**Hand-over after the customer visit: solar astronaut robot kit**

The customer is a consumer brand that has its toys made under contract. It sells solar building kits to children of eight and over, and wants a snap-together astronaut that walks. Volume is 100,000 kits a year.

What they asked for:

- It steps on two legs across a smooth, level table indoors, lifting each foot in turn, with the arms swinging.
- One charge gives at least 40 seconds of walking and at least 250 mm of travel.
- Its energy store unplugs and is charged off the figure by their existing solar panel and one-cell battery holder. Both stop at 1.3 V and end in a JST XH plug, three ways at 2.5 mm, middle way empty. The holder gives about 0.2 A, and the child should wait no more than a minute.
- Ready to walk, it fits a tray pocket 80 mm wide, 65 mm deep and 110 mm high at any point of its step, and weighs no more than 45 g.
- The child builds it, takes it apart and rebuilds it, perhaps thirty times, without tools or glue. No joint should need more than 40 N.
- The same kit also builds a small wheeled car. The astronaut's driven part, taken out whole, must power it, so it has to carry driven wheels. Its chest must accept the flat tongue of the other builds, 12.5 x 2.0 mm and 5 mm long.
- EN 71 and ASTM F963 apply. No sharp metal end may be within a child's reach on the built figure.

The maker is a general contract toy maker. It has sheet-metal, printing, moulding, woodworking and assembly departments, and the usual suppliers of electronics, springs, motors, rubber, formed and turned metal, textiles and packaging.

The designer's answer:

## What 45 g asks of a hip

At the mass limit the figure weighs 0.045 x 9.81 = 0.44 N. The worst case is one foot on the table while a crank lifts the whole trunk. The weight then acts in the middle of the figure, about 20 mm inboard of the leg's bearing, so that bearing also takes 0.44 x 20 = 9 N mm of tilting moment.

With a 3 mm crank and dry plastic at a friction of 0.35, the hip needs:

- lift: 0.44 x 3 = 1.3 mN m
- crank pin, 4.2 mm across in a ring 8.1 mm long: 2 x (9 / 8.1) x 0.35 x 2.1 = 1.6 mN m
- hip bearings: 0.44 x 0.35 x 2.3 = 0.4 mN m

That makes 3.3 mN m. The ring is long for this reason: it reaches into a dish in the hip disc, because half the length would double the pin friction.

## Choices that set the layout

| Question | Chosen | Rejected, and why |
|---|---|---|
| What guides the top of each leg? | A link pinned to the arm, so the arm is the rocker of a four-bar linkage | A pin in a chest slot guides the leg too, but the arms would need a drive of their own |
| Crank throw | 3 mm | 4 mm needs 3.7 mN m, above the rating. 2 mm leaves 0.2 mm where the feet cross, less than lean takes |
| Reduction | Six spur meshes | A worm at 40 % and two spur meshes give 0.03 x 277 x 0.40 x 0.87² = 2.5 mN m, too little |
| Energy store | 3.3 F capacitor | A small nickel battery needs about 1.4 V to charge, and the customer's chargers stop at 1.3 V |

## Standing on one foot

Each boot carries a toe bar and a heel bar. They end 9.4 mm past the middle of the figure, so the weight stays over the standing foot. The bars of the two feet must cross without touching. The cranks stand half a turn apart, which gives 6 mm of height between the feet.

The bars are 4 mm wide and start to overlap near full lift. Leg tilt takes 1.5 mm and the bar's thickness 2.0 mm, which leaves 2.5 mm. I estimate a lean of 3 degrees from play and flex, which takes another 1.6 mm. This is the tightest point of the design, so the bars must sit without play: pads squeeze them between two plates on the boot, and a sprung jaw catches behind a post.

## Arms that steady the legs

The link is 38 mm long and its pin sits 11.9 mm from the shoulder. The arm swings through 39 degrees. It also stops the leg from tipping fore and aft: with all the weight on a heel, 23 mm behind the crank pin, about 0.44 x 23 / 29 = 0.35 N runs along the arm's fin into the shoulder. The 29 mm is the crank pin's distance from the fin's line of force with the cranks level.

A turn carries the figure about 4 x 3 x (1 + 32.5 / 38) = 22 mm, before slip and play.

## From 8,000 rpm to 29

A 6 x 15.6 mm coreless motor lies across the chest. It gives 0.03 mN m at 1.2 V and 30 mA. The reduction is 28/8 x (28/10)³ x 36/10 = 277. At 87 % a mesh the hip gets 0.03 x 277 x 0.87⁶ = 3.6 mN m, and 10.8 stalled.

Four equal compound gears do most of the work, on three pins. The last drives an idler, which drives both the hip gear and an equal gear on the wheel axle. So the core is the car's power unit as it stands. In the astronaut its tyres turn idle, well clear of the table.

The hip gear sits in the belly and the idler in the core, so their centre distance could drift with every snap between them. I let the lower belly shell set it: its cheeks snap onto cones round the idler's bearings, and its notches carry the hip hubs, 15.05 mm away.

Dogs on the hubs of gear and discs interlock only with the cranks half a turn apart, so they cannot be pressed on wrongly.

## Pieces, materials and moulds

At 100,000 a year each moulding pays for steel tools. The shape pays for that with draft, walls of about 1.1 mm, and windows or slides behind most barbs.

| Pieces | Material | Process and what it asks |
|---|---|---|
| Core, belly, helmet, arms, legs, links, bars, discs, wheels | ABS | Injection moulded; stiff, takes snaps |
| Pinion, compound, axle and hip gears | Acetal | Injection moulded; runs dry on steel; the gates of compound and axle gears are sunk in wells |
| Pins, idler shaft, wheel axle, hip axle | Steel C10C | Cold headed from wire; collars and a 2 mm hexagon formed in place, knurls, not in the model yet, rolled |
| Tyres | Natural rubber | Pressed and cured; bore 0.3 mm under the wheel |
| Motor, capacitor, connector, heat-shrink sleeve | Bought | Cradle, pocket, solder |

## Snaps that let go

Arms and legs snap on slotted pins. Their barbs are 0.35 mm high with return ramps of 50 degrees, so a pull frees them. On the shoulder stub the strain is about 1.5 x 1.55 x 0.35 / 7.2² = 1.6 %. Common snap-fit data allow ABS 1.8 % once and 60 % of that, 1.1 %, in repeated use. So the barb must come down to about 0.24 mm, or the prongs grow longer. The same sum gives about 1.4 % on the crank pins and 2.2 % in the jaws of the balance bars, so their barbs must come down to about 0.27 and 0.15 mm. The lower plate on each toe and heel is 0.8 mm wider outward, which refuses a bar of the wrong hand.

## Power without a switch

Plugging the store in starts the figure, and pulling it out stops it. The store carries the XH header and stands upright behind the helmet; the mating plug is trapped between the core shells. Two 0.9 mm leads run along the left wall through two forks, clear of the gears.

Forty seconds at 30 mA takes 0.03 x 40 / 3.3 = 0.36 V, which leaves 0.94 V. The motor then averages about 7,200 rpm, or 17 turns of the hip: 17 x 22 = 370 mm before losses.

## Building order and service

1. The left core shell lies open side up and takes motor, plug, shafts, pins and gears. Its deep seats hold the pins upright.
2. The right shell closes it as an empty lid. The wheel axle enters first, then the dowels meet, then funnels find the pins.
3. Wheels press on. The upper belly shell snaps up onto the core's hooks.
4. The crank set goes in from below, and the lower belly shell closes round it.
5. Legs with links and bars snap on, then arms, helmet and store.

The factory does steps 1 and 2, presses on the wheels, presses the crank set together and snaps the links into the legs for good. The rest comes apart by hand in reverse. The upper belly does not let go at a pull: each side must be spread by about 0.5 mm to clear the core's hooks.

## Check against the brief

| Target | Verdict |
|---|---|
| Pocket 80 x 65 x 110 mm | Met: 69 wide, about 59 deep as the trunk rocks back, 98 high at the top of a step |
| 45 g | 37 to 41 g estimated; to be weighed |
| Steps, arms swing | To be tested: 3.6 mN m rated against 3.3 at 45 g, before friction from the arms, and the foot clearance |
| 40 s and 250 mm | Calculated with margin; to be tested on a table |
| Charge within a minute | 3.3 x 1.3 / 0.2 = 21 s at full current; the tail to be tested. The panel needs 3.3 x 1.3 / 60 = 0.07 A for a minute; the customer must tell us its current |
| XH connector | Met: three ways at 2.5 mm, middle pin left out |
| 40 N, thirty rebuilds | Bars are the stiffest snaps, about 30 N estimated; to be tested. Thirty rebuilds wait for the shallower barbs on shoulders, crank pins and bars, and the force to spread the upper belly is to be worked out. Press fits are made at the factory and stay together |
| Car drive | Met: driven wheel axle in the core. It pulls 0.03 x 184 x 0.87⁶ / 7.25 = 0.33 N at the tyres; the car's drag is to be measured |
| 12.5 x 2.0 x 5 mm tongue | Met: socket 12.9 x 2.3 at the mouth, 12.7 x 2.1 at its floor, 5.4 deep |
| No sharp metal end in reach | Met: closed discs, wheels and bosses cover every shaft and pin; the capacitor's bare top is rounded by 0.6 mm |
| EN 71, ASTM F963 | To be tested |

Weak spots still open:

- Of the 2.5 mm between crossing bars, lean leaves under 1 mm, and 0.1 mm of looseness at seat, hook and crank pin would leave about 0.3 mm by estimate. Wear there stops the walk first. If rebuilding uses it up, the bars must be thinner.
- The tail loop of the lower belly opens at an estimated 5 N, still to be tested. That is easy for a child, and it may open in a fall, so the loop must be made stiffer or its barb deeper.
- Torque margin at the mass limit is under a tenth, and friction from the arms may use it up. Stall torque covers short peaks, at the cost of charge. That friction must be worked out before release; if it is too high, the reduction must grow, for which the travel leaves room.

design.py (build123d, millimetres) builds the pieces and their assembly, and ends with product, the parts list, where each made piece names the folder of its shop programs. Its other words: bodies: what moves as one, the first standing still; joins: how the copies of a body hold; joints: a tree, each at 0 in the pose drawn; holds_by: the pair that keeps a setting, or hand, or load; flexible: thin and springy; loops: pins that close a linkage; couples: gears, screws, belts and cables; cables: drawn only; order: each copy with the way it comes from, and how far; show: about six seconds of the product at work; comes_out: pulls right out; yearly: how many are made in a year; spec: the ratings, loads, sizes and flows of such a product; drives: what moves each axis; balances: it walks, flies, swims or balances. Part 1 of 2:

FILE: design.py
"""Walking astronaut of a snap-together solar space kit.

One motor in the chest turns two hip cranks. On each side the leg with its link is the coupler, and the arm is the
rocker, of a four-bar linkage. x is the figure's left, y points back, z up. The trunk is drawn about the hip axle, a leg
about its crank pin and an arm about its shoulder; x always counts from the middle of the figure.
Outlines are lists of corners, anticlockwise: (u, v) or (u, v, radius).
"""

import functools
import math

from build123d import *


SIDE, PLAN, FRONT = Plane.YZ, Plane.XY, Plane.XZ


def polar(start, length, angle):
    return start[0] + length * math.cos(math.radians(angle)), start[1] + length * math.sin(math.radians(angle))


def bearing(start, end):
    return math.degrees(math.atan2(end[1] - start[1], end[0] - start[0]))


def rect(u0, u1, v0, v1, radius=0):
    return [(u0, v0, radius), (u1, v0, radius), (u1, v1, radius), (u0, v1, radius)]


def bar(at, length, width, angle=0, radius=0):
    """Corners of a rectangle about its middle, with its length at that angle."""
    return [(*polar(polar(at, u * length / 2, angle), v * width / 2, angle + 90), radius) for u, v in ((-1, -1), (1, -1), (1, 1), (-1, 1))]


# ---- Mouldings
WALL = 1.1
DRAFT, RIB_DRAFT, BOSS_DRAFT = 1.0, 0.6, 0.5
RIB_T = 0.9
GROOVE_W, GROOVE_DEPTH = 0.8, 0.3
PLAY = 0.1
GRIP, KEYED_GRIP = 0.05, 0.02  # interference of a press fit: plain, and on a knurl or hexagon
LEAD_IN, FUNNEL = 0.3, 0.5  # chamfer at a bore's mouth or a shaft's end; cone that finds a shaft as the core closes
BARB_LAND = 0.4  # flat between the ramp and the catch of a barb
RETURN_RAMP = 50  # slope of the catches that a pull undoes, for the kit's other builds
CATCH_PLAY, END_PLAY = 0.15, 0.2  # behind a barb that has snapped in; at each end of what turns
BLADE_T, SLIT_W, LEDGE_T = 1.05, 1.0, 0.9  # a spring blade, the slit that frees it, and the ledge that it catches on
PRONG_BARB, BARB_W, BARB_WINDOW, PRONG_SLOT = 0.35, 1.6, 1.8, 1.1  # of the slotted shoulder stubs and crank pins
GATE_WELL_D, GATE_WELL_DEPTH = 2.0, 0.3  # sinks a gate's stub under a face that runs

# ---- Gear train
MODULE, PRESSURE_ANGLE, BACKLASH, CENTRE_PLAY = 0.5, 20, 0.06, 0.05
MOTOR_TEETH, PINION_TEETH, WHEEL_TEETH, AXLE_TEETH, HIP_TEETH = 8, 10, 28, 24, 36
MOTOR_SHIFT = 0.3  # profile shift of the motor's pinion; its tips rise by only half of it, and keep a land


def centres(count, other):
    return (count + other) * MODULE / 2 + CENTRE_PLAY


HIP = (0, 0)
IDLER = polar(HIP, centres(HIP_TEETH, AXLE_TEETH), 63)
AXLE = polar(IDLER, centres(AXLE_TEETH, AXLE_TEETH), -13)
PIN_B = polar(IDLER, centres(AXLE_TEETH, PINION_TEETH), 100)
PIN_A = polar(PIN_B, centres(WHEEL_TEETH, PINION_TEETH), 139)
PIN_C = polar(PIN_B, centres(WHEEL_TEETH, PINION_TEETH), 48)
MOTOR = polar(PIN_A, ((WHEEL_TEETH + MOTOR_TEETH) / 2 + MOTOR_SHIFT) * MODULE, 205)
GEAR_FACE, GEAR_STEP, NOSE_D, NOSE_H, GEAR_GATE_R = 1.2, 2.1, 3.0, 0.3, 4.4  # the wheels pass each other 0.9 apart
GEAR_LENGTH = 2 * GEAR_STEP - PLAY
*GEAR_X, AXLE_GEAR_X = [-8.8 + k * GEAR_STEP for k in range(5)]  # backs of the four compound gears, and of the axle gears
WIRE_D, BORE_D = 1.5, 1.6
PIN_LENGTH, PIN_REACH, IDLER_LENGTH, AXLE_LENGTH = 16, 3, 18, 26  # the pins reach so far into the right shell's bosses
PINS = [(PIN_A, 0, 0), (PIN_B, 1, 3), (PIN_C, 2, 2)]  # place, first and last gear
PIN_X = [GEAR_X[first] - PLAY - PIN_REACH + PIN_LENGTH / 2 for _, first, _ in PINS]
AXLE_GEAR_FACE, AXLE_HUB_D, AXLE_HUB_LENGTH, AXLE_GATE_R = 1.4, 3.6, 3.6, 3.5
SHAFT_COLLAR_D, SHAFT_COLLAR_T, SHAFT_COLLAR_X = 2.8, 0.7, AXLE_GEAR_X + AXLE_HUB_LENGTH
HIP_GEAR_FACE, HIP_GEAR_RIM_D, HUB_D, HIP_GEAR_GRIP = 2.8, 14, 4.6, 8
DOG_X, DOG_LENGTH, DOG_BORE = 7, 1.0, 2.55  # half rings at the ends of the hubs of hip gear and discs
HEX_AF, HEX_LENGTH, HEX_CORNER, HEX_POINT, HEX_TURN = 2.0, 29, 0.3, 0.4, 30
HEX_R = HEX_AF / math.sqrt(3)
MOTOR_D, MOTOR_LENGTH, MOTOR_X, MOTOR_SHAFT_D, MOTOR_SHAFT_OUT, MOTOR_SHAFT_IN = 6, 15.6, -6.6, 0.8, 3.0, 12
PINION_X, PINION_FACE = MOTOR_X - MOTOR_SHAFT_OUT, 2.6
MOTOR_TAG, MOTOR_TAG_Z = (0.8, 0.8, 0.3), 0.6
MOTOR_RPM, MOTOR_TORQUE, MOTOR_STALL, MESH_EFFICIENCY = 8000, 0.03e-3, 0.09e-3, 0.87
REDUCTION = WHEEL_TEETH / MOTOR_TEETH * (WHEEL_TEETH / PINION_TEETH) ** 3 * HIP_TEETH / PINION_TEETH

# ---- Core
CORE_FRONT, CORE_BACK, CORE_FLOOR, CORE_TOP = -16, 21, 18, 38.3
CHEST_X, BLOCK_X, KEEL_X, TOWER_X = 14.5, 18, 8.3, 7.4
KEEL_BACK, PACK_BACK, DECK_Z = 27.3, 30.5, 29.2
CHEST = [(CORE_FRONT, CORE_FLOOR, 2.3), (10, CORE_FLOOR, 3), (13.5, 20.3, 3), (CORE_BACK, 20.3, 2.3), (CORE_BACK, CORE_TOP, 2.3), (CORE_FRONT, CORE_TOP, 2.3)]
BLOCK = rect(-8.5, CORE_BACK, 27.3, CORE_TOP, 2.3)
KEEL = [(-4.4, 12, 3), (10, 6.3, 6), (KEEL_BACK, 6.3, 3), (KEEL_BACK, 20.3, 0.6), (PACK_BACK, 20.3, 2), (PACK_BACK, DECK_Z, 2), (-4.4, DECK_Z, 2)]
CORE_BLOCKS = [(CHEST, CHEST_X, 1.8), (BLOCK, BLOCK_X, 1.7), (KEEL, KEEL_X, 1.0)]  # outline, half width, edge radius
TOWER = [(18, 26), (30, 26), (29.6, 36, 3), (26.5, 39.4, 1.5), (18, 39.4, 1.0)]
TOWER_POCKET, TOWER_POCKET_X = rect(CORE_BACK + 0.2, 33, DECK_Z, 43), 6.2
TOWER_HOLE, TOWER_HOLE_D = (23.2, 37.2), 1.2
SEAM_W, AROUND_CORE = 0.25, rect(-30, 40, 0, 50)
CORE_GROOVES = [
    [(-9.6, 39), (-9.6, 33.3), (-13.4, 29.8), (-17, 29.8)],
    [(-12.4, 30.6), (-12.4, 23.6), (-10.4, 22.2)],
    [(-5.6, 21.9), (-4, 23.5), (17.5, 23.5), (17.5, 27)],
    [(4.6, 23.5), (4.6, 39)],
    [(-12.6, 18.8), (-12.6, 21.2)],
    [(-3.2, 18.8), (-3.2, 21.2)],
]
VENT_OPEN, VENT_BLIND = rect(11.3, 18.3, 33.7, 35.7, 0.4), rect(11.3, 18.3, 29.7, 31.7, 0.4)
SIDE_BOSS, SIDE_BOSS_D, SIDE_BOSS_X, SIDE_BOSS_RISE = (-7.8, 20.9), 7.3, 14.7, 0.8
SOCKET_X, SOCKET_FRONT, SOCKET_Z, SOCKET_H, SOCKET_WALL = 7.4, -19.8, 29.4, 4.2, 0.95
LATCH_W, LATCH_H, LATCH_BAR, LATCH_BARB_X, LATCH_BARB_H, LATCH_ROOT_X = 4.8, 1.2, 0.9, 1.0, 0.5, 1.6
LATCHES = [((CORE_FRONT, 23.2), 180), ((KEEL_BACK, 16.4), 0)]  # place on the seam, outward angle
FRONT_SLIT, FRONT_SLIT_X, REAR_TONGUE_W, REAR_SLIT_X = rect(-14.4, -10.5, 17, CORE_FLOOR + 1.6), 9.0, 3.0, 6.2
DOWELS = [((-11.8, 34.1), 135), ((4.6, 34.2), 90), ((23.1, 19), 25)]  # place, way of the rib to the wall
DOWEL_D, DOWEL_LENGTH, DOWEL_RIB = 1.6, 3.5, 5
BOSS_D, BOSS_SLOT = 3.7, 1.2  # round pins, shafts and dowels
CRADLE_D, CRADLE_X, CRADLE_GRIP, CRADLE_SLOT, MOTOR_STOP_D = 8.1, 2.0, 0.08, 2.4, 5.0
SADDLE_X, SADDLE_THROAT_D, SADDLE_GAP = 3.4, 5.7, 4.0  # holds the front of the motor's can
GEAR_SLOT_X, GEAR_SLOT_GAP = 2.0, 0.5
LUG_D, LUG_X, LUG_CONE, LUG_CONE_ANGLE = 5.0, 10.0, 1.0, 35  # the idler's bearing, on which the lower belly shell hangs
SHOULDER = (-3.5, 31.5)
COLLAR_D, COLLAR_X = 7.2, 20.2
STUB_D, STUB_BORE, STUB_END, STUB_SLOT_X = 4.7, 2.4, 29.2, 20.8
STUB_BARB_X, STUB_FLAT = 27.7, 2.0
HOOK_Y, HOOK_W, HOOK_X, HOOK_T, HOOK_TIP, HOOK_CATCH, HOOK_BARB = -8.9, 3.0, 10.3, 1.0, 13.4, 15.7, 0.6
HOOK_SLOT = rect(-11.1, -4.9, 11, CORE_FLOOR + 1.6)  # lets the mould form the hook's back
TAIL_BARB_W, TAIL_BARB_Z, TAIL_BARB_H, TAIL_BARB_OUT = 3.6, 11.0, 1.7, 1.0

# ---- Wheels, which idle behind the hips
WHEEL_D, WHEEL_X, WHEEL_W, WHEEL_RIM, WHEEL_HUB_D, WHEEL_HUB_LENGTH, WHEEL_RIBS = 10, 8.6, 7.0, 1.0, 3.6, 5.7, 3
WHEEL_GATE_R = 2.8
TYRE_D, TYRE_EDGE, TYRE_STRETCH = 14.5, 0.8, 0.3

# ---- Cell and connector
CELL_Y, CELL_D, CELL_Z, CELL_LENGTH, CELL_EDGE, CELL_CAP_D = 25.4, 8.2, 41.6, 20, 0.6, 6.0
CELL_CAP_DEPTH, CELL_SCORE = 0.2, (4.6, 0.3, 0.3)
LEAD_D, LEAD_PITCH, LEAD_LENGTH = 0.6, 3.75, 4.8  # the leads leave the can 3.5 apart and are spread to the header's pins
# The header and the plug mate as JST XH, three ways at 2.5 mm with the middle one empty
XH_PITCH, XH_PIN = 2.5, 0.64
HEADER, HEADER_Z, HEADER_PIN_Z = (9.9, 5.75, 7.0), 29.4, (30.4, 39.6)
PLUG, PLUG_Z, PLUG_FLANGE, PLUG_KEY = (8.1, 4.1, 7.75), 27, (9.8, 5.7, 0.9), (1.0, 0.6)
CONTACT = (1.9, 1.9, 6.5)
SHELF_X, SHELF_T = 3.7, 1.0
MOTOR_LEAD_D = 0.9  # AWG 28, in SXH-002T-P0.6 contacts (AWG 30 to 26, 0.9 to 1.3 over the insulation)
FORKS = [((1.8, 24.9), 12.5, CHEST_X), ((20.6, 23.5), 3.8, KEEL_X)]  # place, x of the leads, x of the wall
FORK_SLOT, FORK_REACH = 2 * MOTOR_LEAD_D - GRIP, 1.4
SLEEVE_T = 0.4
SLEEVE_Z = (33, 36.6, 39.6, 42.0, 47)  # lower end, header's back, waist, foot of the can, upper end
SLEEVE_WAIST = (7.4, 6.4, 3.0)

# ---- Helmet
HELMET_Y = 0.6
DOME = [(0, 0), (14.2, 0), (13.7, 16.8, 11.2), (0, 16.8)]
VISOR_RIM_R, VISOR_RIM_H = 14.7, 2.2
BAND_Y, BAND_W, BAND_RISE = -2.2, 2.4, 0.7
EAR_W, EAR_H, EAR_R = 8.8, 8.2, 15.1
CREST, CREST_W = [(-9.3, 13), (9.7, 13), (9.3, 18.3, 1.5), (-8.9, 18.3, 1.5)], 1.4
TOP_SOCKET_Y, TOP_SOCKET_D, TOP_SOCKET_BORE, TOP_SOCKET_Z = 3.4, 6.0, 3.8, (13.6, 18.3)
CLIP_X, CLIP_T, CLIP_W, CLIP_LENGTH, CLIP_CATCH, CLIP_BARB = 9.5, 0.9, 3.0, 3.2, 1.3, 0.5
CLIP_FREE, CLIP_ROOT = 9.5, 14.5  # the blade stands free of the dome up to the first

# ---- Belly
BELLY_X, BELLY_RIM, BELLY_FRONT, BELLY_BACK, BELLY_EDGE, BELLY_DRAFT = 14.3, 3.1, -18.8, 10.6, 3.6, 2.0
PAUNCH = [(BELLY_FRONT, BELLY_RIM), (BELLY_BACK, BELLY_RIM), (BELLY_BACK - 0.3, 13.1, 3.9), (-16.8, 13.1, 6.5)]
WAIST_X, WAIST_FRONT, WAIST_TOP = 12.6, -13.4, CORE_FLOOR + 0.2  # the side walls bear on the core's drafted floor
FLANK_X, FLANK_FRONT, FLANK_TOP = 14, -4.5, 16.3
BACK_GAP_X = 11.3
PAD, PAD_X, PAD_EDGE = [(-18.4, BELLY_RIM), (-10, BELLY_RIM), (-10, WAIST_TOP), (-15.2, WAIST_TOP), (-15.5, 13.9, 1.5), (-18.1, 10.8, 6)], 9.8, 0.7
BELLY_GAP = [(4.8, 1), (16, 1), (16, 4.8), (7.5, 4.8), (4.8, BELLY_RIM)]
BELLY_GAP_BACK = -5
BOSS_NOTCH = [(BELLY_FRONT, CORE_FLOOR - PLAY), (-10.2, CORE_FLOOR - PLAY), (-10.2, 17), (-5.4, 17), (-5.4, 19), (BELLY_FRONT, 19)]
TUB = [(BELLY_FRONT, BELLY_RIM), (-17.7, -3.0, 8), (-4.6, -11.2, 12), (14.6, -11.2, 10), (15.5, BELLY_RIM)]
TAIL, TAIL_X = [(6, BELLY_RIM), (6.5, -8, 2.5), (26.8, -2.5, 3), (KEEL_BACK, BELLY_RIM)], 7.0
LOOP_T, LOOP_GAP = 1.1, 0.2
FRONT_CATCH_Z, FRONT_BARB_OUT, FRONT_BARB_W = 4.1, 0.7, 6.4
FRONT_LOOP = (4.6, 3.5, 1.1, 1.2)  # half width, half width of its window, thickness, z of its foot
TAIL_LOOP = (5.1, 2.1, 1.4, -0.5)
CHEEK_X, CHEEK_T, CHEEK_W, CHEEK_TOP, CHEEK_RAMP, GUSSET_TOP = 9.3, 1.0, 7.2, 17.4, (0.6, 1.1), 7
EYE_D = LUG_D - 2 * (CHEEK_X - LUG_X + LUG_CONE) * math.tan(math.radians(LUG_CONE_ANGLE)) + GRIP
JOURNAL_D = HUB_D + 1.5 * PLAY

CRANK_R = 3.0
DISC_D, DISC_X, DISC_W, DISC_RIM, DISC_NOTCHES, DISC_NOTCH = 28, 18.6, 2.7, 1.5, 36, (0.8, 0.8, 2.0)
DISH_D, DISH_X, THRUST_D = 13.4, 15.9, 6.4  # the crank pin stands on the floor of a dish
KEEPER_X, KEEPER_R, KEEPER_W, KEEPER_FLAT = (12.7, 11.2), 3.3, 2.0, 2.15  # lug on the hub, inside the belly's wall
CRANK_PIN_D, CRANK_PIN_END, CRANK_BARB_X, CRANK_FLAT, CRANK_SLOT_X = 4.2, 25.6, 24.2, 1.7, 17.6
LINK_X, LINK_T, LINK_LENGTH, LINK_LEAN, LINK_TAIL = 19.2, 2.0, 38, 11.6, 10
LINK_W, LINK_TOP_W, LINK_NECK, LINK_RECESS = 9.0, 4.4, 26, 0.9
LINK_SIDE = [(LINK_W / 2, -LINK_TAIL, 2), (LINK_W / 2, 13, 20), (LINK_TOP_W / 2, LINK_NECK, 20), (LINK_TOP_W / 2, LINK_LENGTH + LINK_TOP_W / 2, 2.1)]
LINK = LINK_SIDE + [(-u, v, radius) for u, v, radius in LINK_SIDE[::-1]]
LINK_GROOVE = [(0.5, 10), (LINK_W / 2 - WALL, 10), (1.6, 23), (0.5, 23)]
RING_D, RING_X, LINK_PIN_D, LINK_PIN_END = 6.5, CRANK_BARB_X - PLAY, 2.4, 25
LEG_HOOK_AT, LINK_HOOK_AT, SLOT_LENGTH, SLOT_W = -6.3, 7.7, 4.0, 1.4  # along the link
LINK_HOOK_BARB, LINK_HOOK_END, LINK_HOOK_SLOT, TONGUE_ROOT = 0.35, 25.1, 1.7, 3.6
LINK_RELIEF_W = SLOT_LENGTH + 2 * SLIT_W
LEG_HOOK_T, LEG_HOOK_W, LEG_HOOK_BARB = 1.0, 3.0, 0.45
FIN_PIN = (11, 4.6)  # the link's pin in the arm

# ---- Arm
ARM_X, HOOD_X, FIN_X, ARM_EDGE, ARM_WALL = 26, 21.4, 27.2, 1.0, 1.3
ARM = [(-7, 5.5, 5.4), (-2, -12.5, 2.5), (-9.9, -21.9, 1.6), (-2.4, -31, 1.8), (9.9, -14.5, 12), (8, -4.2, 10), (3.7, 5.5, 5.4)]
ARM_CROWN = [(20, -34), (32.3, -34), (34.8, -16, 60), (33.6, -2, 12), (27.8, 8), (20, 8)]
FIN = [(0, 0, 1), (4.5, -3.5, 1), (13.4, 3.6, 1.3), (14, 6.5, 1.3), (10, 9.5, 1.3), (-1.25, 4.5, 1)]
HOOD = [ARM[0], (-4.5, -3.5), *FIN[1:-1], (1, 5.5)]
HOOD_ROOM = [(-5.55, 4.4, 4.3), (-2.65, -6), (6.3, -6), (6.3, -0.6), (8.8, 1.4, 0.5), (8.8, 5.8, 1), (11, 7.4, 0.4), (9.8, 8.2, 0.5), (1.2, 4.4, 3)]
SHOULDER_PAD = [(-9, -3.3), (-2.4, -3.3), (-1.6, -4.1, 1), (4.1, -4.1, 3.4), (4.1, -0.6), (12, -0.6), (12, 8), (-9, 8)]  # closes the slit between recess and wall
ARM_BANDS = [bar((2, -5.4), 18, GROOVE_W, 12), bar((-1.7, -21), 18, 3.3, -36)]  # the shoulder's seam, the cuff
RECESS_D, SLEEVE_D = 6.0, 6.7
ELBOW, ELBOW_D, ELBOW_X = (0.9, -15.3), 5.6, 30.3
WRIST, WRIST_D, WRIST_BORE, WRIST_X = (-2.4, -23.2), 4.2, 2.2, 27.5
FIST, FIST_X, FIST_EDGE = [(-15.5, -22.5, 1.3), (-15.1, -29.1, 1.3), (-1.8, -28.7, 1.3), (-6, -22.5, 1.3)], (27.3, 32.3), 1.0
FINGERS = [rect(-14, -5.4, -28, -26.8), rect(-14, -7.4, -25.8, -24.6)]
WRIST_RELIEF = [(ARM_X, -22), (ARM_X, -32), (27.2, -32)]  # the rim leans out to pass the thigh
THUMB, THUMB_X = rect(-13.6, -12.2, -23.5, -21.5), 30

# ---- Leg
LEG_X, SOLE_Z, BOOT_Y, BOOT_HALF = LINK_X + LINK_T, -32.5, 3.3, 11.0
LEDGE_X = LEG_X - LEDGE_T
THIGH_OUT, CALF_OUT, HOOK_ROOT_X = 30, 35, 26.2  # x just outside thigh and calf, and of the root of the hook
LEG_AXIS = (6.5, 2.8)  # the boot, ankle and calf are crowned about this upright line
LEAF, LEAF_X = [(-9.4, -3.5, 1.2), (0, -3.5), (12.5, 7, 2), (9, 12.5, 2), (-6.5, 9.5, 10)], 23.8
THIGH = [(-11, -15, 1.6), (4, -15, 1.6), (11.3, -2, 4), (6, 4.6, 4), (-2, 5.6, 6), (-9.8, -0.8, 5)]
THIGH_CROWN = [(15, -17), (28.2, -17), (26.9, -7, 20), (24.3, 7), (15, 7)]
CALF = [(-6.2, -23, 2), (14.4, -21.8, 1.6), (11.9, -14.4, 9), (-3, -7, 10), (-12, -10.8, 5), (-12.2, -19, 3)]
CALF_CROWN = [(10, -26), (26, -26), (25.8, -15, 22), (21.6, -5), (10, -5)]
ANKLE = [(-5.8, -30, 1.6), (13.3, -30, 1.6), (12.9, -19, 1.6), (-5.8, -19, 1.6)]
ANKLE_CROWN = [(10, -32), (25.6, -32), (25.0, -16), (10, -16)]
BOOT = [(BOOT_Y - BOOT_HALF, SOLE_Z, 0.9), (BOOT_Y + BOOT_HALF, SOLE_Z, 0.9), (BOOT_Y + BOOT_HALF - 0.2, -24, 1.6), (BOOT_Y - BOOT_HALF + 0.2, -25.8, 2.5)]
BOOT_CROWN = [(10, -34), (26.8, -34), (25.9, -22), (10, -22)]
LEG_LINKS = [(THIGH, THIGH_CROWN, (0, 0), 0.9), (CALF, CALF_CROWN, LEG_AXIS, 1.2), (ANKLE, ANKLE_CROWN, LEG_AXIS, 1.0), (BOOT, BOOT_CROWN, LEG_AXIS, 0.7)]
KNEE, KNEE_NORMAL, KNEE_D, KNEE_RISE = (30.5, -0.5, -15.9), (1, -0.15, 0.2), 11.6, 1.9
LEG_SLOTS = [bar((-5.7, -14.4), 5.2, 1.6, 78), bar((7, -16.8), 5.2, 1.5, 82), bar((4, -4.9), 3.8, 1.1, 42)]
POST_X, POST_OUT, POST_D, POST_BACK = 24.4, 3.0, 2.6, 2.0
PLATE_W, PLATE_OUT, PLATE_T, PLATE_GAP = 4.6, 5.1, 1.1, 3.1
PLATE_KEY = 0.8  # the lower plate is so much wider outward, and takes no bar of the wrong hand

# ---- Balance bar, about the foot of its post
TOE, TOE_H, TOE_LIP, TOE_EDGE, TOE_DRAFT = [(-3.2, -5.4, 2.8), (5.9, -5.4, 4.8), (5.9, 9), (-3.2, 9)], 5.1, 1.0, 1.9, 6
BALANCE, BALANCE_T, BALANCE_EDGE = [(-33.8, -4.9, 1.2), (-1, -4.9), (-1, POST_OUT - PLAY), (-3.4, POST_OUT - PLAY), (-9.9, -0.9, 1), (-33.8, -0.9, 1.2)], 2.0, 0.6
JAW_T, JAW_BARB = 1.0, 0.3
SEAT_PAD_W, SEAT_PAD_LENGTH, SEAT_PAD_RAMP, SEAT_PAD_GRIP = 0.7, 1.2, 0.8, 0.06  # beside the post's slot; the grip is on each plate


# ---- Shapes that the pieces share


def moved_in(corners, inset):
    """The same corners with every side moved in by inset."""
    out = []
    for before, corner, after in zip(corners[-1:] + corners[:-1], corners, corners[1:] + corners[:1]):
        way_in = bearing(before, corner)
        turn = (bearing(corner, after) - way_in + 180) % 360 - 180
        radius = corner[2] if len(corner) > 2 else 0
        radius = radius and max(radius - math.copysign(1, turn) * inset, 0.2)
        out.append((*polar(corner, inset / math.cos(math.radians(turn / 2)), way_in + turn / 2 + 90), radius))
    return out


def strip(path, width):
    """Corners of a band of that width along a line of points."""
    ways = [bearing(a, b) for a, b in zip(path, path[1:])]
    turns = [(a, (b - a + 180) % 360 - 180) for a, b in zip(ways[:1] + ways, ways + ways[-1:])]
    right, left = ([polar(p, width / 2 / math.cos(math.radians(t / 2)), a + t / 2 + side) for p, (a, t) in zip(path, turns)] for side in (-90, 90))
    return right + left[::-1]


def outline(corners, plane=PLAN, inset=0):
    """The sketch of an outline."""
    corners = moved_in(corners, inset)
    with BuildSketch() as sketch:
        Polygon(*[corner[:2] for corner in corners], align=None)
        for u, v, radius in corners:
            if radius:
                fillet(sketch.vertices().sort_by_distance((u, v, 0))[0], radius)
    return plane * sketch.sketch.face()


def block(corners, plane, start, end, lean=DRAFT, inset=0, edge=0):
    """An outline extruded from start to end along its plane's normal. lean is its draft; edge rounds its far rim."""
    way = plane.z_dir * math.copysign(1, end - start)
    foot = Plane(plane.offset(start).origin, z_dir=way)
    with BuildPart() as part:
        extrude(outline(corners, plane.offset(start), inset), abs(end - start), dir=way)
        if lean:
            draft([face for face in part.faces() if abs(face.normal_at().dot(way)) < 0.5], foot, lean)
        if edge > 0.2:
            fillet(part.faces().sort_by(Axis(foot.origin, way))[-1].edges(), edge)
    return part.part


def peg(at, d, start, end, lean=0, plane=SIDE, lead=0, mouth=0):
    """A round boss, pin or hole, d across at its start; lead chamfers its far end, and mouth flares its start."""
    length, way = abs(end - start), math.copysign(1, end - start)
    tip = tapered(d, length, lean) / 2
    foot = [(d / 2 + mouth, 0), (d / 2, mouth)] if mouth else [(d / 2, 0)]
    nose = [(tip, length - lead), (tip - lead, length)] if lead else [(tip, length)]
    axis = Plane(plane.from_local_coords((*at, start)), plane.x_dir, plane.z_dir * way)
    with BuildPart() as part:
        revolve(outline([(0, 0), *foot, *nose, (0, length)], axis * FRONT), Axis(axis.origin, axis.z_dir))
    return part.part


def tapered(size, length, lean=RIB_DRAFT):
    """What draft leaves of a size after that length."""
    return size - 2 * length * math.tan(math.radians(lean))


def ramp_length(barb):
    """How long the return ramp of such a barb is."""
    return barb / math.tan(math.radians(RETURN_RAMP))


def gate_well(radius):
    return peg((radius, 0), GATE_WELL_D, 0, GATE_WELL_DEPTH, lead=GATE_WELL_DEPTH / 2)


def lens(at, normal, d, rise):
    """A shallow dome."""
    axis = Plane(at, z_dir=normal)
    with BuildPart() as part:
        with BuildSketch(axis * FRONT):
            with BuildLine():
                Polyline((0, rise), (0, 0), (d / 2, 0))
                TangentArc((0, rise), (d / 2, 0), tangent=(1, 0))
            make_face()
        revolve(axis=Axis(at, normal))
    return part.part


def crowned(corners, start, crown, axis=(0, 0), edge=0, inset=0):
    """A limb's body: its side outline from x = start out to a crown that is turned about an upright line."""
    with BuildPart() as part:
        add(block(corners, SIDE, start, start + 16, inset=inset))
        revolve(outline(crown, Plane((*axis, 0), (0, -1, 0), (-1, 0, 0)), inset), Axis((*axis, 0), (0, 0, 1)), 180, mode=Mode.INTERSECT)
        if edge - inset > 0.2:
            rim = part.faces().sort_by(Axis.X)[0].edges()
            sides = [face for face in part.faces() if any(e in rim for e in face.edges())]
            tops = [face for face in part.faces() if face not in sides]
            fillet([e for face in tops for e in face.edges() if any(e in side.edges() for side in sides)], edge - inset)
    return part.part


@functools.cache
def teeth(count, shift=0):
    """The sketch of an involute spur gear, with a tooth on the y axis."""
    pitch = count * MODULE / 2
    base, tip, root = pitch * math.cos(math.radians(PRESSURE_ANGLE)), pitch + (1 + shift / 2) * MODULE, pitch - (1.25 - shift) * MODULE
    thick = (math.pi / 2 + 2 * shift * math.tan(math.radians(PRESSURE_ANGLE))) * MODULE - BACKLASH
    involute = lambda r: math.degrees(math.tan(a := math.acos(min(base / r, 1))) - a)
    half = lambda r: math.degrees(thick / 2 / pitch) + involute(pitch) - involute(r)
    flank = lambda r, side: polar((0, 0), r, side * half(r))
    with BuildSketch() as tooth:
        with BuildLine():
            Polyline(flank(base, 1), flank(root - 0.1, 1), flank(root - 0.1, -1), flank(base, -1))
            for side in (-1, 1):
                ThreePointArc(flank(base, side), flank(pitch + MODULE / 5, side), flank(tip, side))
            Line(flank(tip, -1), flank(tip, 1))
        make_face()
    with BuildSketch() as gear:
        Circle(root)
        with PolarLocations(0, count):
            add(tooth.sketch)
    return SIDE * gear.sketch.face()


def hexagon(across_flats, corner, turn=0):
    return [(*polar((0, 0), across_flats / math.sqrt(3), turn + 60 * k), corner) for k in range(6)]


def both_sides(shape):
    """A shape and its mirror image across the middle of the figure."""
    return [shape, shape.mirror(SIDE)]


def barbs(at, bore, catch, end, angle):
    """The two barbs of a slotted pin, facing that angle and its opposite. Their return ramps pass the bore's radius at x = catch."""
    radius, crest, buried = bore / 2, catch + ramp_length(PRONG_BARB), 0.5
    foot = catch - ramp_length(buried)
    profile = [(foot, 0), (end, 0), (end, radius - PRONG_BARB - LEAD_IN), (crest + BARB_LAND / 2, radius), (crest, radius), (foot, radius - PRONG_BARB - buried)]
    with BuildPart() as part:
        revolve(outline([(x, r + PRONG_BARB) for x, r in profile]), Axis((0, PRONG_BARB, 0), (1, 0, 0)))
        add(block(rect(radius - 0.8, bore, -BARB_W / 2, BARB_W / 2), SIDE, foot, end, 0), mode=Mode.INTERSECT)
    return [part.part.rotate(Axis.X, angle + turn).translate((0, *at)) for turn in (0, 180)]


def barb_windows(at, flat, start, catch, angle):
    """The windows beside a slotted pin, through which the mould reaches the backs of its barbs."""
    crest = catch + ramp_length(PRONG_BARB)
    return [block(bar(polar(at, flat + BARB_WINDOW / 2, angle + turn), BARB_WINDOW, BARB_W + 0.6, angle), SIDE, start, crest, BOSS_DRAFT) for turn in (0, 180)]


def prong_slot(at, root, end, angle):
    """The slot between two prongs that spring toward that angle and its opposite; its root is round."""
    wide, narrow = PRONG_SLOT / 2, tapered(PRONG_SLOT, end - root, BOSS_DRAFT) / 2
    slot = [(root, -narrow, narrow - 0.05), (end, -wide), (end, wide), (root, narrow, narrow - 0.05)]
    return block(slot, PLAN, -RING_D / 2, RING_D / 2, 0).rotate(Axis.X, angle).translate((0, *at))


# ---- Core


@functools.cache
def core_body(inset=0):
    """The left half of the core: chest, shoulder block and keel."""
    with BuildPart() as body:
        for corners, half, edge in CORE_BLOCKS:
            add(block(corners, SIDE, 0, half - inset, inset=inset, edge=edge - inset))
    return body.part


def inside_core(shape):
    """A boss or rib, ended within the core's wall."""
    with BuildPart() as part:
        add(core_body(WALL / 2))
        add(block(AROUND_CORE, SIDE, 0, -10, 0))
        add(shape, mode=Mode.INTERSECT)
    return part.part


def core_notches():
    """What is open toward the seam: the cell's pocket, the plug's seat, the hook's slot and the way out for the gears."""
    gears = [(HIP, HIP_TEETH), (IDLER, AXLE_TEETH), (AXLE, AXLE_TEETH)]
    return [
        block(TOWER_POCKET, SIDE, 0, TOWER_POCKET_X),
        block(bar((CELL_Y, DECK_Z), PLUG[1] + PLAY, 3 * WALL), SIDE, 0, PLUG[0] / 2 + PLAY / 2),
        block(bar((CELL_Y, DECK_Z), PLUG[1] + 2 * FUNNEL, 4 * WALL), SIDE, 0, 2 * FUNNEL, 27),
        block(HOOK_SLOT, SIDE, 0, HOOK_X),
        *[peg(at, (count + 2) * MODULE + 2 * GEAR_SLOT_GAP, 0, GEAR_SLOT_X) for at, count in gears],
    ]


def stub_windows():
    return barb_windows(SHOULDER, STUB_FLAT, BLOCK_X - WALL - 0.3, STUB_BARB_X, 0)


def clip_window(top=CORE_TOP + 1):
    """The window in the core's top that takes a hook of the helmet."""
    return block(rect(CLIP_X - CLIP_BARB - PLAY, CLIP_X + CLIP_T + PLAY / 2, HELMET_Y - CLIP_W / 2 - PLAY, HELMET_Y + CLIP_W / 2 + PLAY), PLAN, CORE_TOP - 2, top, 0)


def socket_mouth(front=SOCKET_FRONT):
    """The opening of the chest socket, which takes the parts of the kit's other builds."""
    grown = (SOCKET_FRONT - front) * math.tan(math.radians(DRAFT))
    return block(bar((0, SOCKET_Z), 2 * (SOCKET_X - SOCKET_WALL), SOCKET_H - 2 * SOCKET_WALL), FRONT, -front, -CORE_FRONT - WALL - 0.5, inset=-grown)


def socket_notch():
    return block(bar((CORE_FRONT + WALL / 2, SOCKET_Z), 2 * WALL, SOCKET_H - 2 * SOCKET_WALL), SIDE, 0, SOCKET_X - SOCKET_WALL)


def latch_slits():
    """Slits in the right shell that let the wall under each latch barb spring inward"""
    y, z = LATCHES[1][0]
    rear = [block(bar((y - WALL / 2, z + side * (REAR_TONGUE_W + SLIT_W) / 2), 2 * WALL, SLIT_W), SIDE, 0, REAR_SLIT_X, RIB_DRAFT) for side in (-1, 1)]
    return [block(FRONT_SLIT, SIDE, 0, FRONT_SLIT_X), *rear]


def latch_window(at, way):
    half = LATCH_W / 2 - LATCH_BAR
    return block(rect(-LATCH_BARB_X - CATCH_PLAY, LATCH_ROOT_X, 0, LATCH_H), on_seam(at, way), -half, half, 0)


@functools.cache
def core_half():
    """What the two core shells have in common, as the left one."""
    with BuildPart() as shell:
        add(core_body())
        # Seam and panel lines
        lines = [block(strip(path, GROOVE_W), SIDE, BLOCK_X + 0.5, SEAM_W / 2, RIB_DRAFT) for path in CORE_GROOVES]
        add([*lines, block(VENT_BLIND, SIDE, BLOCK_X + 1, CHEST_X, 0), block(AROUND_CORE, SIDE, -1, SEAM_W, 0)], mode=Mode.SUBTRACT)
        add(core_body(GROOVE_DEPTH))
        # Shoulder collar, round side boss, cell tower and idler lug
        add(peg(SHOULDER, COLLAR_D, BLOCK_X - 1.4, COLLAR_X, 2 * DRAFT))
        add(peg(SIDE_BOSS, SIDE_BOSS_D + 0.2, HOOK_X, SIDE_BOSS_X, DRAFT))
        add(lens((SIDE_BOSS_X, *SIDE_BOSS), (1, 0, 0), SIDE_BOSS_D, SIDE_BOSS_RISE))
        add(block(TOWER, SIDE, SEAM_W, TOWER_X, edge=0.5))
        add(peg(IDLER, LUG_D, KEEL_X - WALL, LUG_X - LUG_CONE))
        add(peg(IDLER, LUG_D, LUG_X - LUG_CONE, LUG_X, LUG_CONE_ANGLE))
        add(core_body(WALL), mode=Mode.SUBTRACT)
        add(core_notches(), mode=Mode.SUBTRACT)
        add([block(VENT_OPEN, SIDE, BLOCK_X + 1, BLOCK_X - 2, 0), peg(TOWER_HOLE, TOWER_HOLE_D, TOWER_POCKET_X, TOWER_X), clip_window()], mode=Mode.SUBTRACT)
        # Shoulder stub, slotted and barbed
        add(peg(SHOULDER, STUB_D, COLLAR_X, STUB_END, RIB_DRAFT, lead=LEAD_IN))
        add(stub_windows(), mode=Mode.SUBTRACT)
        add(barbs(SHOULDER, tapered(STUB_D + 2 * PLAY, STUB_BARB_X - COLLAR_X), STUB_BARB_X, STUB_END, 0))
        add([peg(SHOULDER, STUB_BORE, STUB_END, BLOCK_X - 2, RIB_DRAFT), prong_slot(SHOULDER, STUB_SLOT_X, STUB_END, 0)], mode=Mode.SUBTRACT)
        # Hook for the upper belly shell, barb for the lower one's tail
        back = HOOK_X + HOOK_T
        hook = [(HOOK_X, HOOK_TIP), (back - 0.1, HOOK_TIP), (back + HOOK_BARB, HOOK_CATCH - 0.5), (back + HOOK_BARB, HOOK_CATCH), (back, HOOK_CATCH), (back, CORE_FLOOR + 0.5), (HOOK_X, CORE_FLOOR + 0.5)]
        add(block(hook, FRONT, -HOOK_Y - HOOK_W / 2, -HOOK_Y + HOOK_W / 2, 0))
        barb = [(KEEL_BACK - 0.5, TAIL_BARB_Z - TAIL_BARB_H), (KEEL_BACK, TAIL_BARB_Z - TAIL_BARB_H), (KEEL_BACK + TAIL_BARB_OUT, TAIL_BARB_Z - BARB_LAND), (KEEL_BACK + TAIL_BARB_OUT, TAIL_BARB_Z), (KEEL_BACK - 0.5, TAIL_BARB_Z)]
        add(block(barb, SIDE, SEAM_W, TAIL_BARB_W / 2, 0))
        # Shelf under the plug, and ribs that tie the dowels and their sockets to the wall
        add(inside_core(block(rect(CELL_Y - PLUG_FLANGE[1] / 2, PACK_BACK, PLUG_Z - SHELF_T, PLUG_Z), SIDE, KEEL_X, SHELF_X, RIB_DRAFT, edge=LEAD_IN)))
        for at, way in DOWELS:
            add(inside_core(block(bar(polar(at, DOWEL_RIB / 2, way), DOWEL_RIB, tapered(RIB_T, -BLOCK_X, BOSS_DRAFT), way), SIDE, BLOCK_X, 0, BOSS_DRAFT)))
    return shell.part


def boss(at, end):
    """A boss from the side wall to x = end."""
    return inside_core(peg(at, BOSS_D, BLOCK_X, end, BOSS_DRAFT))


def seat(at, bore, start, end, mouth, lean=0):
    """A hole that is bore across at its far end, and widens by its draft toward its mouth."""
    return peg(at, tapered(bore, start - end, lean), start, end, lean, mouth=mouth)


def boss_room(at, end, bore, depth, mouth, way=90, lean=0):
    """The seat in a boss, and the slot toward way that cores the boss down to the wall and lets the seat spring."""
    with BuildPart() as room:
        add(block(bar(polar(at, (BOSS_D - BOSS_SLOT) / 2, way), BOSS_D, BOSS_SLOT, way), SIDE, end, BLOCK_X, BOSS_DRAFT))
        add(core_body(WALL).fuse(block(AROUND_CORE, SIDE, 0, -10, 0)), mode=Mode.INTERSECT)
        add(seat(at, bore, end, end + depth, mouth, lean))
    return room.part


def bearings(idler_mouth, axle_mouth, mouth, lean=0):
    """The blind bore for the idler shaft and the open one for the wheel axle, from these x outward."""
    return [seat(IDLER, BORE_D, idler_mouth, IDLER_LENGTH / 2 + PLAY, mouth, lean), seat(AXLE, BORE_D, axle_mouth, KEEL_X + PLAY, mouth, lean)]


def on_seam(at, way):
    """A plane on the core's outside, at the seam: u is x, v points out of the wall."""
    return Plane((0, *at), (1, 0, 0), (0, *polar((0, 0), 1, way + 90)))


def make_left_core_shell():
    with BuildPart() as shell:
        add(core_half())
        # Deep seats, in which pins and shafts stand upright while the gears go in; sockets for the dowels
        for (at, _, last), middle in zip(PINS, PIN_X):
            end = GEAR_X[last] + GEAR_LENGTH + PLAY
            add(boss(at, end))
            add(boss_room(at, end, WIRE_D, middle + PIN_LENGTH / 2 - end, LEAD_IN, lean=BOSS_DRAFT), mode=Mode.SUBTRACT)
        end = SHAFT_COLLAR_X + SHAFT_COLLAR_T + PLAY
        add([boss(IDLER, end), boss(AXLE, end)])
        add(bearings(end, end, LEAD_IN, BOSS_DRAFT), mode=Mode.SUBTRACT)
        add([boss(at, 0) for at, _ in DOWELS])
        add([boss_room(at, 0, DOWEL_D, DOWEL_LENGTH + LEAD_IN, LEAD_IN, way + 180) for at, way in DOWELS], mode=Mode.SUBTRACT)
        # Motor cradle with a slot for the leads, and two forks that grip them
        with BuildPart(mode=Mode.PRIVATE) as cradle:
            add(peg(MOTOR, CRADLE_D, CHEST_X - WALL / 2, CRADLE_X, BOSS_DRAFT))
            add(block(bar(polar(MOTOR, CRADLE_D / 2, 180), MOTOR_D / 2, WALL), SIDE, CHEST_X - WALL / 2, CRADLE_X, BOSS_DRAFT))
            add(seat(MOTOR, MOTOR_D - CRADLE_GRIP, CRADLE_X, MOTOR_X + MOTOR_LENGTH, LEAD_IN, BOSS_DRAFT), mode=Mode.SUBTRACT)
            add(peg(MOTOR, MOTOR_STOP_D, CRADLE_X, CHEST_X - WALL, RIB_DRAFT), mode=Mode.SUBTRACT)
            add(block(bar(polar(MOTOR, MOTOR_D / 2, 0), MOTOR_D, CRADLE_SLOT), SIDE, CRADLE_X, CHEST_X - WALL, RIB_DRAFT), mode=Mode.SUBTRACT)
        add(inside_core(cradle.part))
        for at, lane, wall in FORKS:
            add(block(bar(at, WALL, FORK_SLOT + 2 * WALL), SIDE, wall - WALL / 2, lane - FORK_REACH, RIB_DRAFT))
            add(block(bar(at, 2 * WALL, FORK_SLOT), SIDE, lane - FORK_REACH, lane + MOTOR_LEAD_D / 2, 0), mode=Mode.SUBTRACT)
        # Chest socket, which reaches over the other shell
        low, high = SOCKET_Z - SOCKET_H / 2, SOCKET_Z + SOCKET_H / 2
        add(block(rect(SOCKET_FRONT, CORE_FRONT + WALL / 2, low, high), SIDE, SEAM_W, SOCKET_X))
        add(block(rect(SOCKET_FRONT, CORE_FRONT, low, high), SIDE, SEAM_W, -SOCKET_X))
        add(socket_mouth(), mode=Mode.SUBTRACT)
        # Loops that snap over the other shell's barbs
        tip = -LATCH_BARB_X - CATCH_PLAY - LATCH_BAR
        for at, way in LATCHES:
            plane = on_seam(at, way)
            add(block([(tip, LATCH_BARB_H), (tip + 0.7, PLAY / 2), (SEAM_W, PLAY / 2), (SEAM_W, -0.3), (LATCH_ROOT_X, -0.3), (LATCH_ROOT_X - 0.6, LATCH_H), (tip, LATCH_H)], plane, -LATCH_W / 2, LATCH_W / 2, 0))
            add(latch_window(at, way), mode=Mode.SUBTRACT)
    return shell.part


def make_right_core_shell():
    """The gearbox's lid, drawn as a left shell and mirrored."""
    with BuildPart() as shell:
        add(core_half())
        # Seats with funnels for the pins and shafts, and dowels that meet before the pins do
        for at, first, _ in PINS:
            end = PLAY - GEAR_X[first]
            add(boss(at, end))
            add(boss_room(at, end, BORE_D, PIN_REACH + LEAD_IN, FUNNEL), mode=Mode.SUBTRACT)
        add(boss(AXLE, PLAY - AXLE_GEAR_X))
        add(bearings(KEEL_X - WALL, PLAY - AXLE_GEAR_X, FUNNEL), mode=Mode.SUBTRACT)
        for at, _ in DOWELS:
            add(inside_core(peg(at, DOWEL_D + GRIP, 0, BLOCK_X, -BOSS_DRAFT)))
            add(peg(at, DOWEL_D + GRIP, 0, -DOWEL_LENGTH, lead=FUNNEL))
        # Saddle round the front of the motor, open toward the first gear and the latch; its coned shoulder stops the can
        with BuildPart(mode=Mode.PRIVATE) as saddle:
            add(peg(MOTOR, CRADLE_D, CHEST_X - WALL / 2, SADDLE_X, BOSS_DRAFT))
            shoulder = (MOTOR_D + PLAY - SADDLE_THROAT_D) / 2
            add(peg(MOTOR, MOTOR_D + PLAY, SADDLE_X, shoulder + PLAY / 2 - MOTOR_X, lead=shoulder, mouth=FUNNEL), mode=Mode.SUBTRACT)
            add(peg(MOTOR, SADDLE_THROAT_D, shoulder + PLAY / 2 - MOTOR_X, CHEST_X, BOSS_DRAFT), mode=Mode.SUBTRACT)
            add(peg(PIN_A, (WHEEL_TEETH + 2) * MODULE + 2 * GEAR_SLOT_GAP, SADDLE_X, CHEST_X, BOSS_DRAFT), mode=Mode.SUBTRACT)
            add(block(rect(CORE_FRONT, MOTOR[0], MOTOR[1] - SADDLE_GAP / 2, MOTOR[1] + SADDLE_GAP / 2), SIDE, SADDLE_X, CHEST_X, BOSS_DRAFT), mode=Mode.SUBTRACT)
        add(saddle.part)
        add([socket_notch(), *latch_slits()], mode=Mode.SUBTRACT)
        for at, way in LATCHES:
            half = LATCH_W / 2 - LATCH_BAR - PLAY
            add(block(rect(SEAM_W, LATCH_BARB_X, -0.3, LATCH_BARB_H), on_seam(at, way), -half, half, 0))
        mirror(about=SIDE, mode=Mode.REPLACE)
    return shell.part


# ---- Gear train and wheels


def make_motor_pinion():
    with BuildPart() as pinion:
        extrude(teeth(MOTOR_TEETH, MOTOR_SHIFT), PINION_FACE, dir=(1, 0, 0))
        add(peg((0, 0), MOTOR_SHAFT_D - GRIP, PINION_FACE, 0, mouth=LEAD_IN), mode=Mode.SUBTRACT)
    return pinion.part


def make_compound_gear():
    """Its nose runs on the next gear's back, or on a boss, and keeps the teeth off them."""
    with BuildPart() as gear:
        extrude(teeth(WHEEL_TEETH), GEAR_FACE, dir=(1, 0, 0))
        extrude(teeth(PINION_TEETH), GEAR_LENGTH - NOSE_H, dir=(1, 0, 0))
        add(peg((0, 0), NOSE_D, GEAR_LENGTH - NOSE_H, GEAR_LENGTH))
        add([peg((0, 0), BORE_D, GEAR_LENGTH, 0, mouth=LEAD_IN), gate_well(GEAR_GATE_R)], mode=Mode.SUBTRACT)
    return gear.part


def make_axle_gear():
    with BuildPart() as gear:
        extrude(teeth(AXLE_TEETH), AXLE_GEAR_FACE, dir=(1, 0, 0))
        add(peg((0, 0), AXLE_HUB_D, 0, AXLE_HUB_LENGTH, lead=0.2))
        add([peg((0, 0), WIRE_D - KEYED_GRIP, AXLE_HUB_LENGTH, 0, mouth=LEAD_IN), gate_well(AXLE_GATE_R)], mode=Mode.SUBTRACT)
    return gear.part


def hex_socket(mouth, start, end):
    """A seat for the hip axle from start to end, behind a clear bore from mouth that ends in a lead-in."""
    way = math.copysign(1, end - start)
    flats = block(hexagon(HEX_AF - KEYED_GRIP, HEX_CORNER - PLAY, HEX_TURN), SIDE, start, end, 0)
    return [flats, peg(HIP, DOG_BORE, mouth, start + way * LEAD_IN, BOSS_DRAFT, lead=LEAD_IN + PLAY / 2)]

def make_hip_gear():
    """The discs' hubs stop it in the middle of the axle. Its two dogs lie opposite, so the discs seat only half a turn apart."""
    end = DOG_X + DOG_LENGTH
    with BuildPart() as gear:
        extrude(teeth(HIP_TEETH), HIP_GEAR_FACE / 2, both=True)
        add(both_sides(peg(HIP, HIP_GEAR_RIM_D, HIP_GEAR_FACE / 2, WALL / 2)), mode=Mode.SUBTRACT)
        add(both_sides(peg(HIP, HUB_D, 0, end, BOSS_DRAFT)))
        for room in (*hex_socket(end, HIP_GEAR_GRIP / 2, 0), block(rect(-PLAY / 2, HUB_D, -HUB_D, HUB_D), SIDE, end, DOG_X, 0)):
            add([room, room.rotate(Axis.Z, 180)], mode=Mode.SUBTRACT)
    return gear.part


def wire_shaft(length, collar=False):
    """The collar stops the gear that is pressed on, and runs against the left shell's boss."""
    with BuildPart() as shaft:
        Cylinder(WIRE_D / 2, length, rotation=(0, 90, 0))
        chamfer(shaft.edges().filter_by(GeomType.CIRCLE), LEAD_IN)
        if collar:
            add(peg((0, 0), SHAFT_COLLAR_D, SHAFT_COLLAR_X, SHAFT_COLLAR_X + SHAFT_COLLAR_T))
    return shaft.part


def make_gear_pin():
    return wire_shaft(PIN_LENGTH)


def make_idler_shaft():
    return wire_shaft(IDLER_LENGTH, collar=True)


def make_wheel_axle():
    return wire_shaft(AXLE_LENGTH, collar=True)


def make_hip_axle():
    """The hexagon keys the gear and the two cranks; its ends are pointed."""
    with BuildPart() as axle:
        extrude(outline(hexagon(HEX_AF, HEX_CORNER), SIDE), HEX_LENGTH / 2, dir=(1, 0, 0))
        add(peg(HIP, 2 * HEX_R, 0, HEX_LENGTH / 2, lead=HEX_POINT), mode=Mode.INTERSECT)
        mirror(about=SIDE)
    return axle.part


def make_wheel():
    with BuildPart() as wheel:
        add(peg((0, 0), WHEEL_D, 0, WHEEL_W, RIB_DRAFT, lead=LEAD_IN))
        add(peg((0, 0), WHEEL_D - 2 * WHEEL_RIM - 0.1, WHEEL_W, WALL, RIB_DRAFT), mode=Mode.SUBTRACT)
        add(peg((0, 0), WHEEL_HUB_D, 0, WHEEL_HUB_LENGTH, DRAFT, lead=0.4))
        for k in range(WHEEL_RIBS):
            way = k * 360 / WHEEL_RIBS
            add(block(bar(polar((0, 0), (WHEEL_D + WHEEL_HUB_D) / 4 - 0.5, way), (WHEEL_D - WHEEL_HUB_D) / 2, WHEEL_RIM, way), SIDE, WALL, WHEEL_W / 2))
        add([peg((0, 0), WIRE_D - KEYED_GRIP, 0, AXLE_LENGTH / 2 - WHEEL_X, mouth=LEAD_IN), gate_well(WHEEL_GATE_R)], mode=Mode.SUBTRACT)
    return wheel.part


def make_tyre():
    with BuildPart() as tyre:
        bore = (WHEEL_D - TYRE_STRETCH) / 2
        revolve(outline([(0, bore), (WHEEL_W, bore - WHEEL_W * math.tan(math.radians(RIB_DRAFT))), (WHEEL_W, TYRE_D / 2, TYRE_EDGE), (0, TYRE_D / 2, TYRE_EDGE)]), Axis.X)
    return tyre.part


# ---- Helmet


def dome(inset=0):
    with BuildPart() as part:
        _, rim, crown, top = moved_in(DOME, inset)
        revolve(outline([(0, 0), (rim[0] + inset * (DOME[1][0] - DOME[2][0]) / DOME[2][1], 0), crown, (0, top[1])], FRONT))
    return part.part


def make_helmet():
    with BuildPart() as helmet:
        add(dome())
        # Head band, ear pads and the visor's rim
        add(dome(-BAND_RISE) & block(bar((0, BAND_Y), 3 * EAR_R, BAND_W + 0.4), PLAN, 0, 2 * EAR_R / 1.5))
        ear = [(BAND_Y - EAR_W / 2, 0), (BAND_Y + EAR_W / 2, 0), (BAND_Y + EAR_W / 2 - 0.2, EAR_H, EAR_W / 2 - 0.4), (BAND_Y - EAR_W / 2 + 0.2, EAR_H, EAR_W / 2 - 0.4)]
        add(peg((0, 0), 2 * EAR_R, 0, EAR_H, 2 * DRAFT, PLAN) & block(ear, SIDE, -2 * EAR_R, 2 * EAR_R, 0))
        add(peg((0, 0), 2 * VISOR_RIM_R, 0, VISOR_RIM_H, 2 * DRAFT, PLAN) & block(rect(-2 * EAR_R, BAND_Y, 0, EAR_H), SIDE, -2 * EAR_R, 2 * EAR_R, 0))
        # Crest and top socket
        add(block(CREST, SIDE, -CREST_W / 2, CREST_W / 2, 0) & block(bar((0, 0), CREST_W, 2 * EAR_R), PLAN, CREST[0][1], CREST[2][1]))
        add(dome(WALL), mode=Mode.SUBTRACT)
        add(peg((0, TOP_SOCKET_Y), TOP_SOCKET_D, TOP_SOCKET_Z[0], TOP_SOCKET_Z[1], DRAFT, PLAN).cut(dome(WALL)))
        add(peg((0, TOP_SOCKET_Y), TOP_SOCKET_BORE, TOP_SOCKET_Z[1], DOME[2][1] - 0.2, 0, PLAN), mode=Mode.SUBTRACT)
        # Hooks on long blades that snap into the core, and come out at a pull
        back, crest, half = CLIP_X + CLIP_T, CLIP_X + CLIP_T + CLIP_BARB, CLIP_W / 2
        blade = block(rect(CLIP_X, crest + PLAY / 2, -half, half), PLAN, 0, CLIP_ROOT, -BOSS_DRAFT) & dome(WALL / 2)
        web = block(rect(back, EAR_R, -half, half), PLAN, CLIP_FREE, CLIP_ROOT, -BOSS_DRAFT) & dome(WALL / 2)
        land = CLIP_CATCH + ramp_length(CLIP_BARB)
        hook = [(CLIP_X, 0), (CLIP_X, -CLIP_LENGTH), (back - 0.2, -CLIP_LENGTH), (crest, -land - BARB_LAND / 2), (crest, -land), (back, -CLIP_CATCH), (back, 0)]
        for shape in (blade, web, block(hook, FRONT, -half, half, 0)):
            add(both_sides(shape))
    return helmet.part


# ---- Belly


def barrel(corners, half, way, edge, inset):
    """A belly body: its side outline between drafted flanks, with rounded edges. way: 1 above the rim, -1 below."""
    reach = 20
    lean = reach * math.tan(math.radians(BELLY_DRAFT))
    flanks = [(inset - half, BELLY_RIM), (half - inset, BELLY_RIM), (half - inset - lean, BELLY_RIM + way * reach), (inset - half + lean, BELLY_RIM + way * reach)]
    corners = [(u, BELLY_RIM if was[1] == BELLY_RIM else v, r) for was, (u, v, r) in zip(corners, moved_in(corners, inset))]
    with BuildPart() as part:
        add(block(corners, SIDE, -half, half, 0))
        add(block(flanks[::way], FRONT, -2 * reach, 2 * reach, 0), mode=Mode.INTERSECT)
        sides = part.faces().sort_by(Axis.X)
        fillet([e for side in (sides[0], sides[-1]) for e in side.edges() if abs(e.center().Z - BELLY_RIM) > PLAY], edge - inset)
    return part.part


@functools.cache
def upper_belly_body(inset=0):
    with BuildPart() as body:
        add(barrel(PAUNCH, BELLY_X, 1, BELLY_EDGE, inset))
        add(block(rect(-WAIST_X, WAIST_X, WAIST_FRONT, BELLY_BACK - 0.4, 0.6), PLAN, BELLY_RIM + 2, WAIST_TOP, RIB_DRAFT, inset))
        add(block(rect(-FLANK_X, FLANK_X, FLANK_FRONT, BELLY_BACK - 0.4, 0.6), PLAN, BELLY_RIM, FLANK_TOP - inset, RIB_DRAFT, inset))
        pad = [(u, WAIST_TOP if was[1] == WAIST_TOP else v, r) for was, (u, v, r) in zip(PAD, moved_in(PAD, inset))]
        with BuildPart() as front:
            add(block(pad, SIDE, -PAD_X, PAD_X, 0))
            add(block(rect(-PAD_X, PAD_X, 2 * BELLY_FRONT, 0), PLAN, BELLY_RIM, WAIST_TOP, BELLY_DRAFT, inset), mode=Mode.INTERSECT)
            if inset < PAD_EDGE / 2:
                flanks = front.faces().sort_by(Axis.X)
                fillet([e for flank in (flanks[0], flanks[-1]) for e in flank.edges() if e.center().Y < PAD[3][0] + 0.5], PAD_EDGE - inset)
    return body.part


def belly_openings():
    """The slits beside the front latch, and the way through the back for the core's keel."""
    slit = block(BELLY_GAP, FRONT, -BELLY_GAP_BACK, 2 - BELLY_FRONT, 0)
    return [*both_sides(slit), block(bar((0, BELLY_BACK), 2 * BACK_GAP_X, 4 * WALL), PLAN, BELLY_RIM, WAIST_TOP, RIB_DRAFT)]


def hook_window(out=BELLY_X):
    """The window in the waist's side that takes a hook of the core."""
    return block(rect(HOOK_Y - HOOK_W / 2 - PLAY, HOOK_Y + HOOK_W / 2 + PLAY, HOOK_TIP + 0.2, HOOK_CATCH + CATCH_PLAY), SIDE, HOOK_X + 0.5, out, 0)


def boss_notch():
    """Room in the waist's top for the front of the chest and its round bosses."""
    return block(BOSS_NOTCH, SIDE, -BELLY_X, BELLY_X, 0)


def belly_line(body):
    """The groove down the middle of a belly shell's front."""
    slab = block(rect(2 * BELLY_FRONT, HIP[0], -20, 20), SIDE, -GROOVE_W / 2, GROOVE_W / 2, 0)
    return slab.cut(body(GROOVE_DEPTH))


def make_upper_belly_shell():
    with BuildPart() as shell:
        add(upper_belly_body())
        add(belly_line(upper_belly_body), mode=Mode.SUBTRACT)
        add(upper_belly_body(WALL), mode=Mode.SUBTRACT)
        add(belly_openings(), mode=Mode.SUBTRACT)
        add(both_sides(hook_window()), mode=Mode.SUBTRACT)
        add(boss_notch(), mode=Mode.SUBTRACT)
        # Barb under the lower shell's loop
        barb = [(BELLY_FRONT, BELLY_RIM), (BELLY_FRONT + 0.6, BELLY_RIM), (BELLY_FRONT + 0.6, FRONT_CATCH_Z), (BELLY_FRONT - FRONT_BARB_OUT, FRONT_CATCH_Z), (BELLY_FRONT - FRONT_BARB_OUT, FRONT_CATCH_Z - BARB_LAND)]
        add(block(barb, SIDE, -FRONT_BARB_W / 2, FRONT_BARB_W / 2, 0))
        # Tongues that close the hip bearings
        tongue = block(rect(PLAY - JOURNAL_D / 2, JOURNAL_D / 2 - PLAY, 1.3, BELLY_RIM), SIDE, BELLY_X - WALL, BELLY_X, 0)
        add(both_sides(tongue))
        add(peg(HIP, JOURNAL_D, -BELLY_X - 1, BELLY_X + 1), mode=Mode.SUBTRACT)
    return shell.part


@functools.cache
def lower_belly_body(inset=0):
    with BuildPart() as body:
        add(barrel(TUB, BELLY_X, -1, BELLY_EDGE, inset))
        add(barrel(TAIL, TAIL_X, -1, 2 * WALL - 0.4, inset))
    return body.part


def journal_notch():
    """The bearing of the hip discs' hubs, open to the rim"""
    r = JOURNAL_D / 2
    return block([(-r, -r, r - 0.01), (r, -r, r - 0.01), (r, BELLY_RIM), (-r, BELLY_RIM)], SIDE, -BELLY_X - 1, BELLY_X + 1, 0)
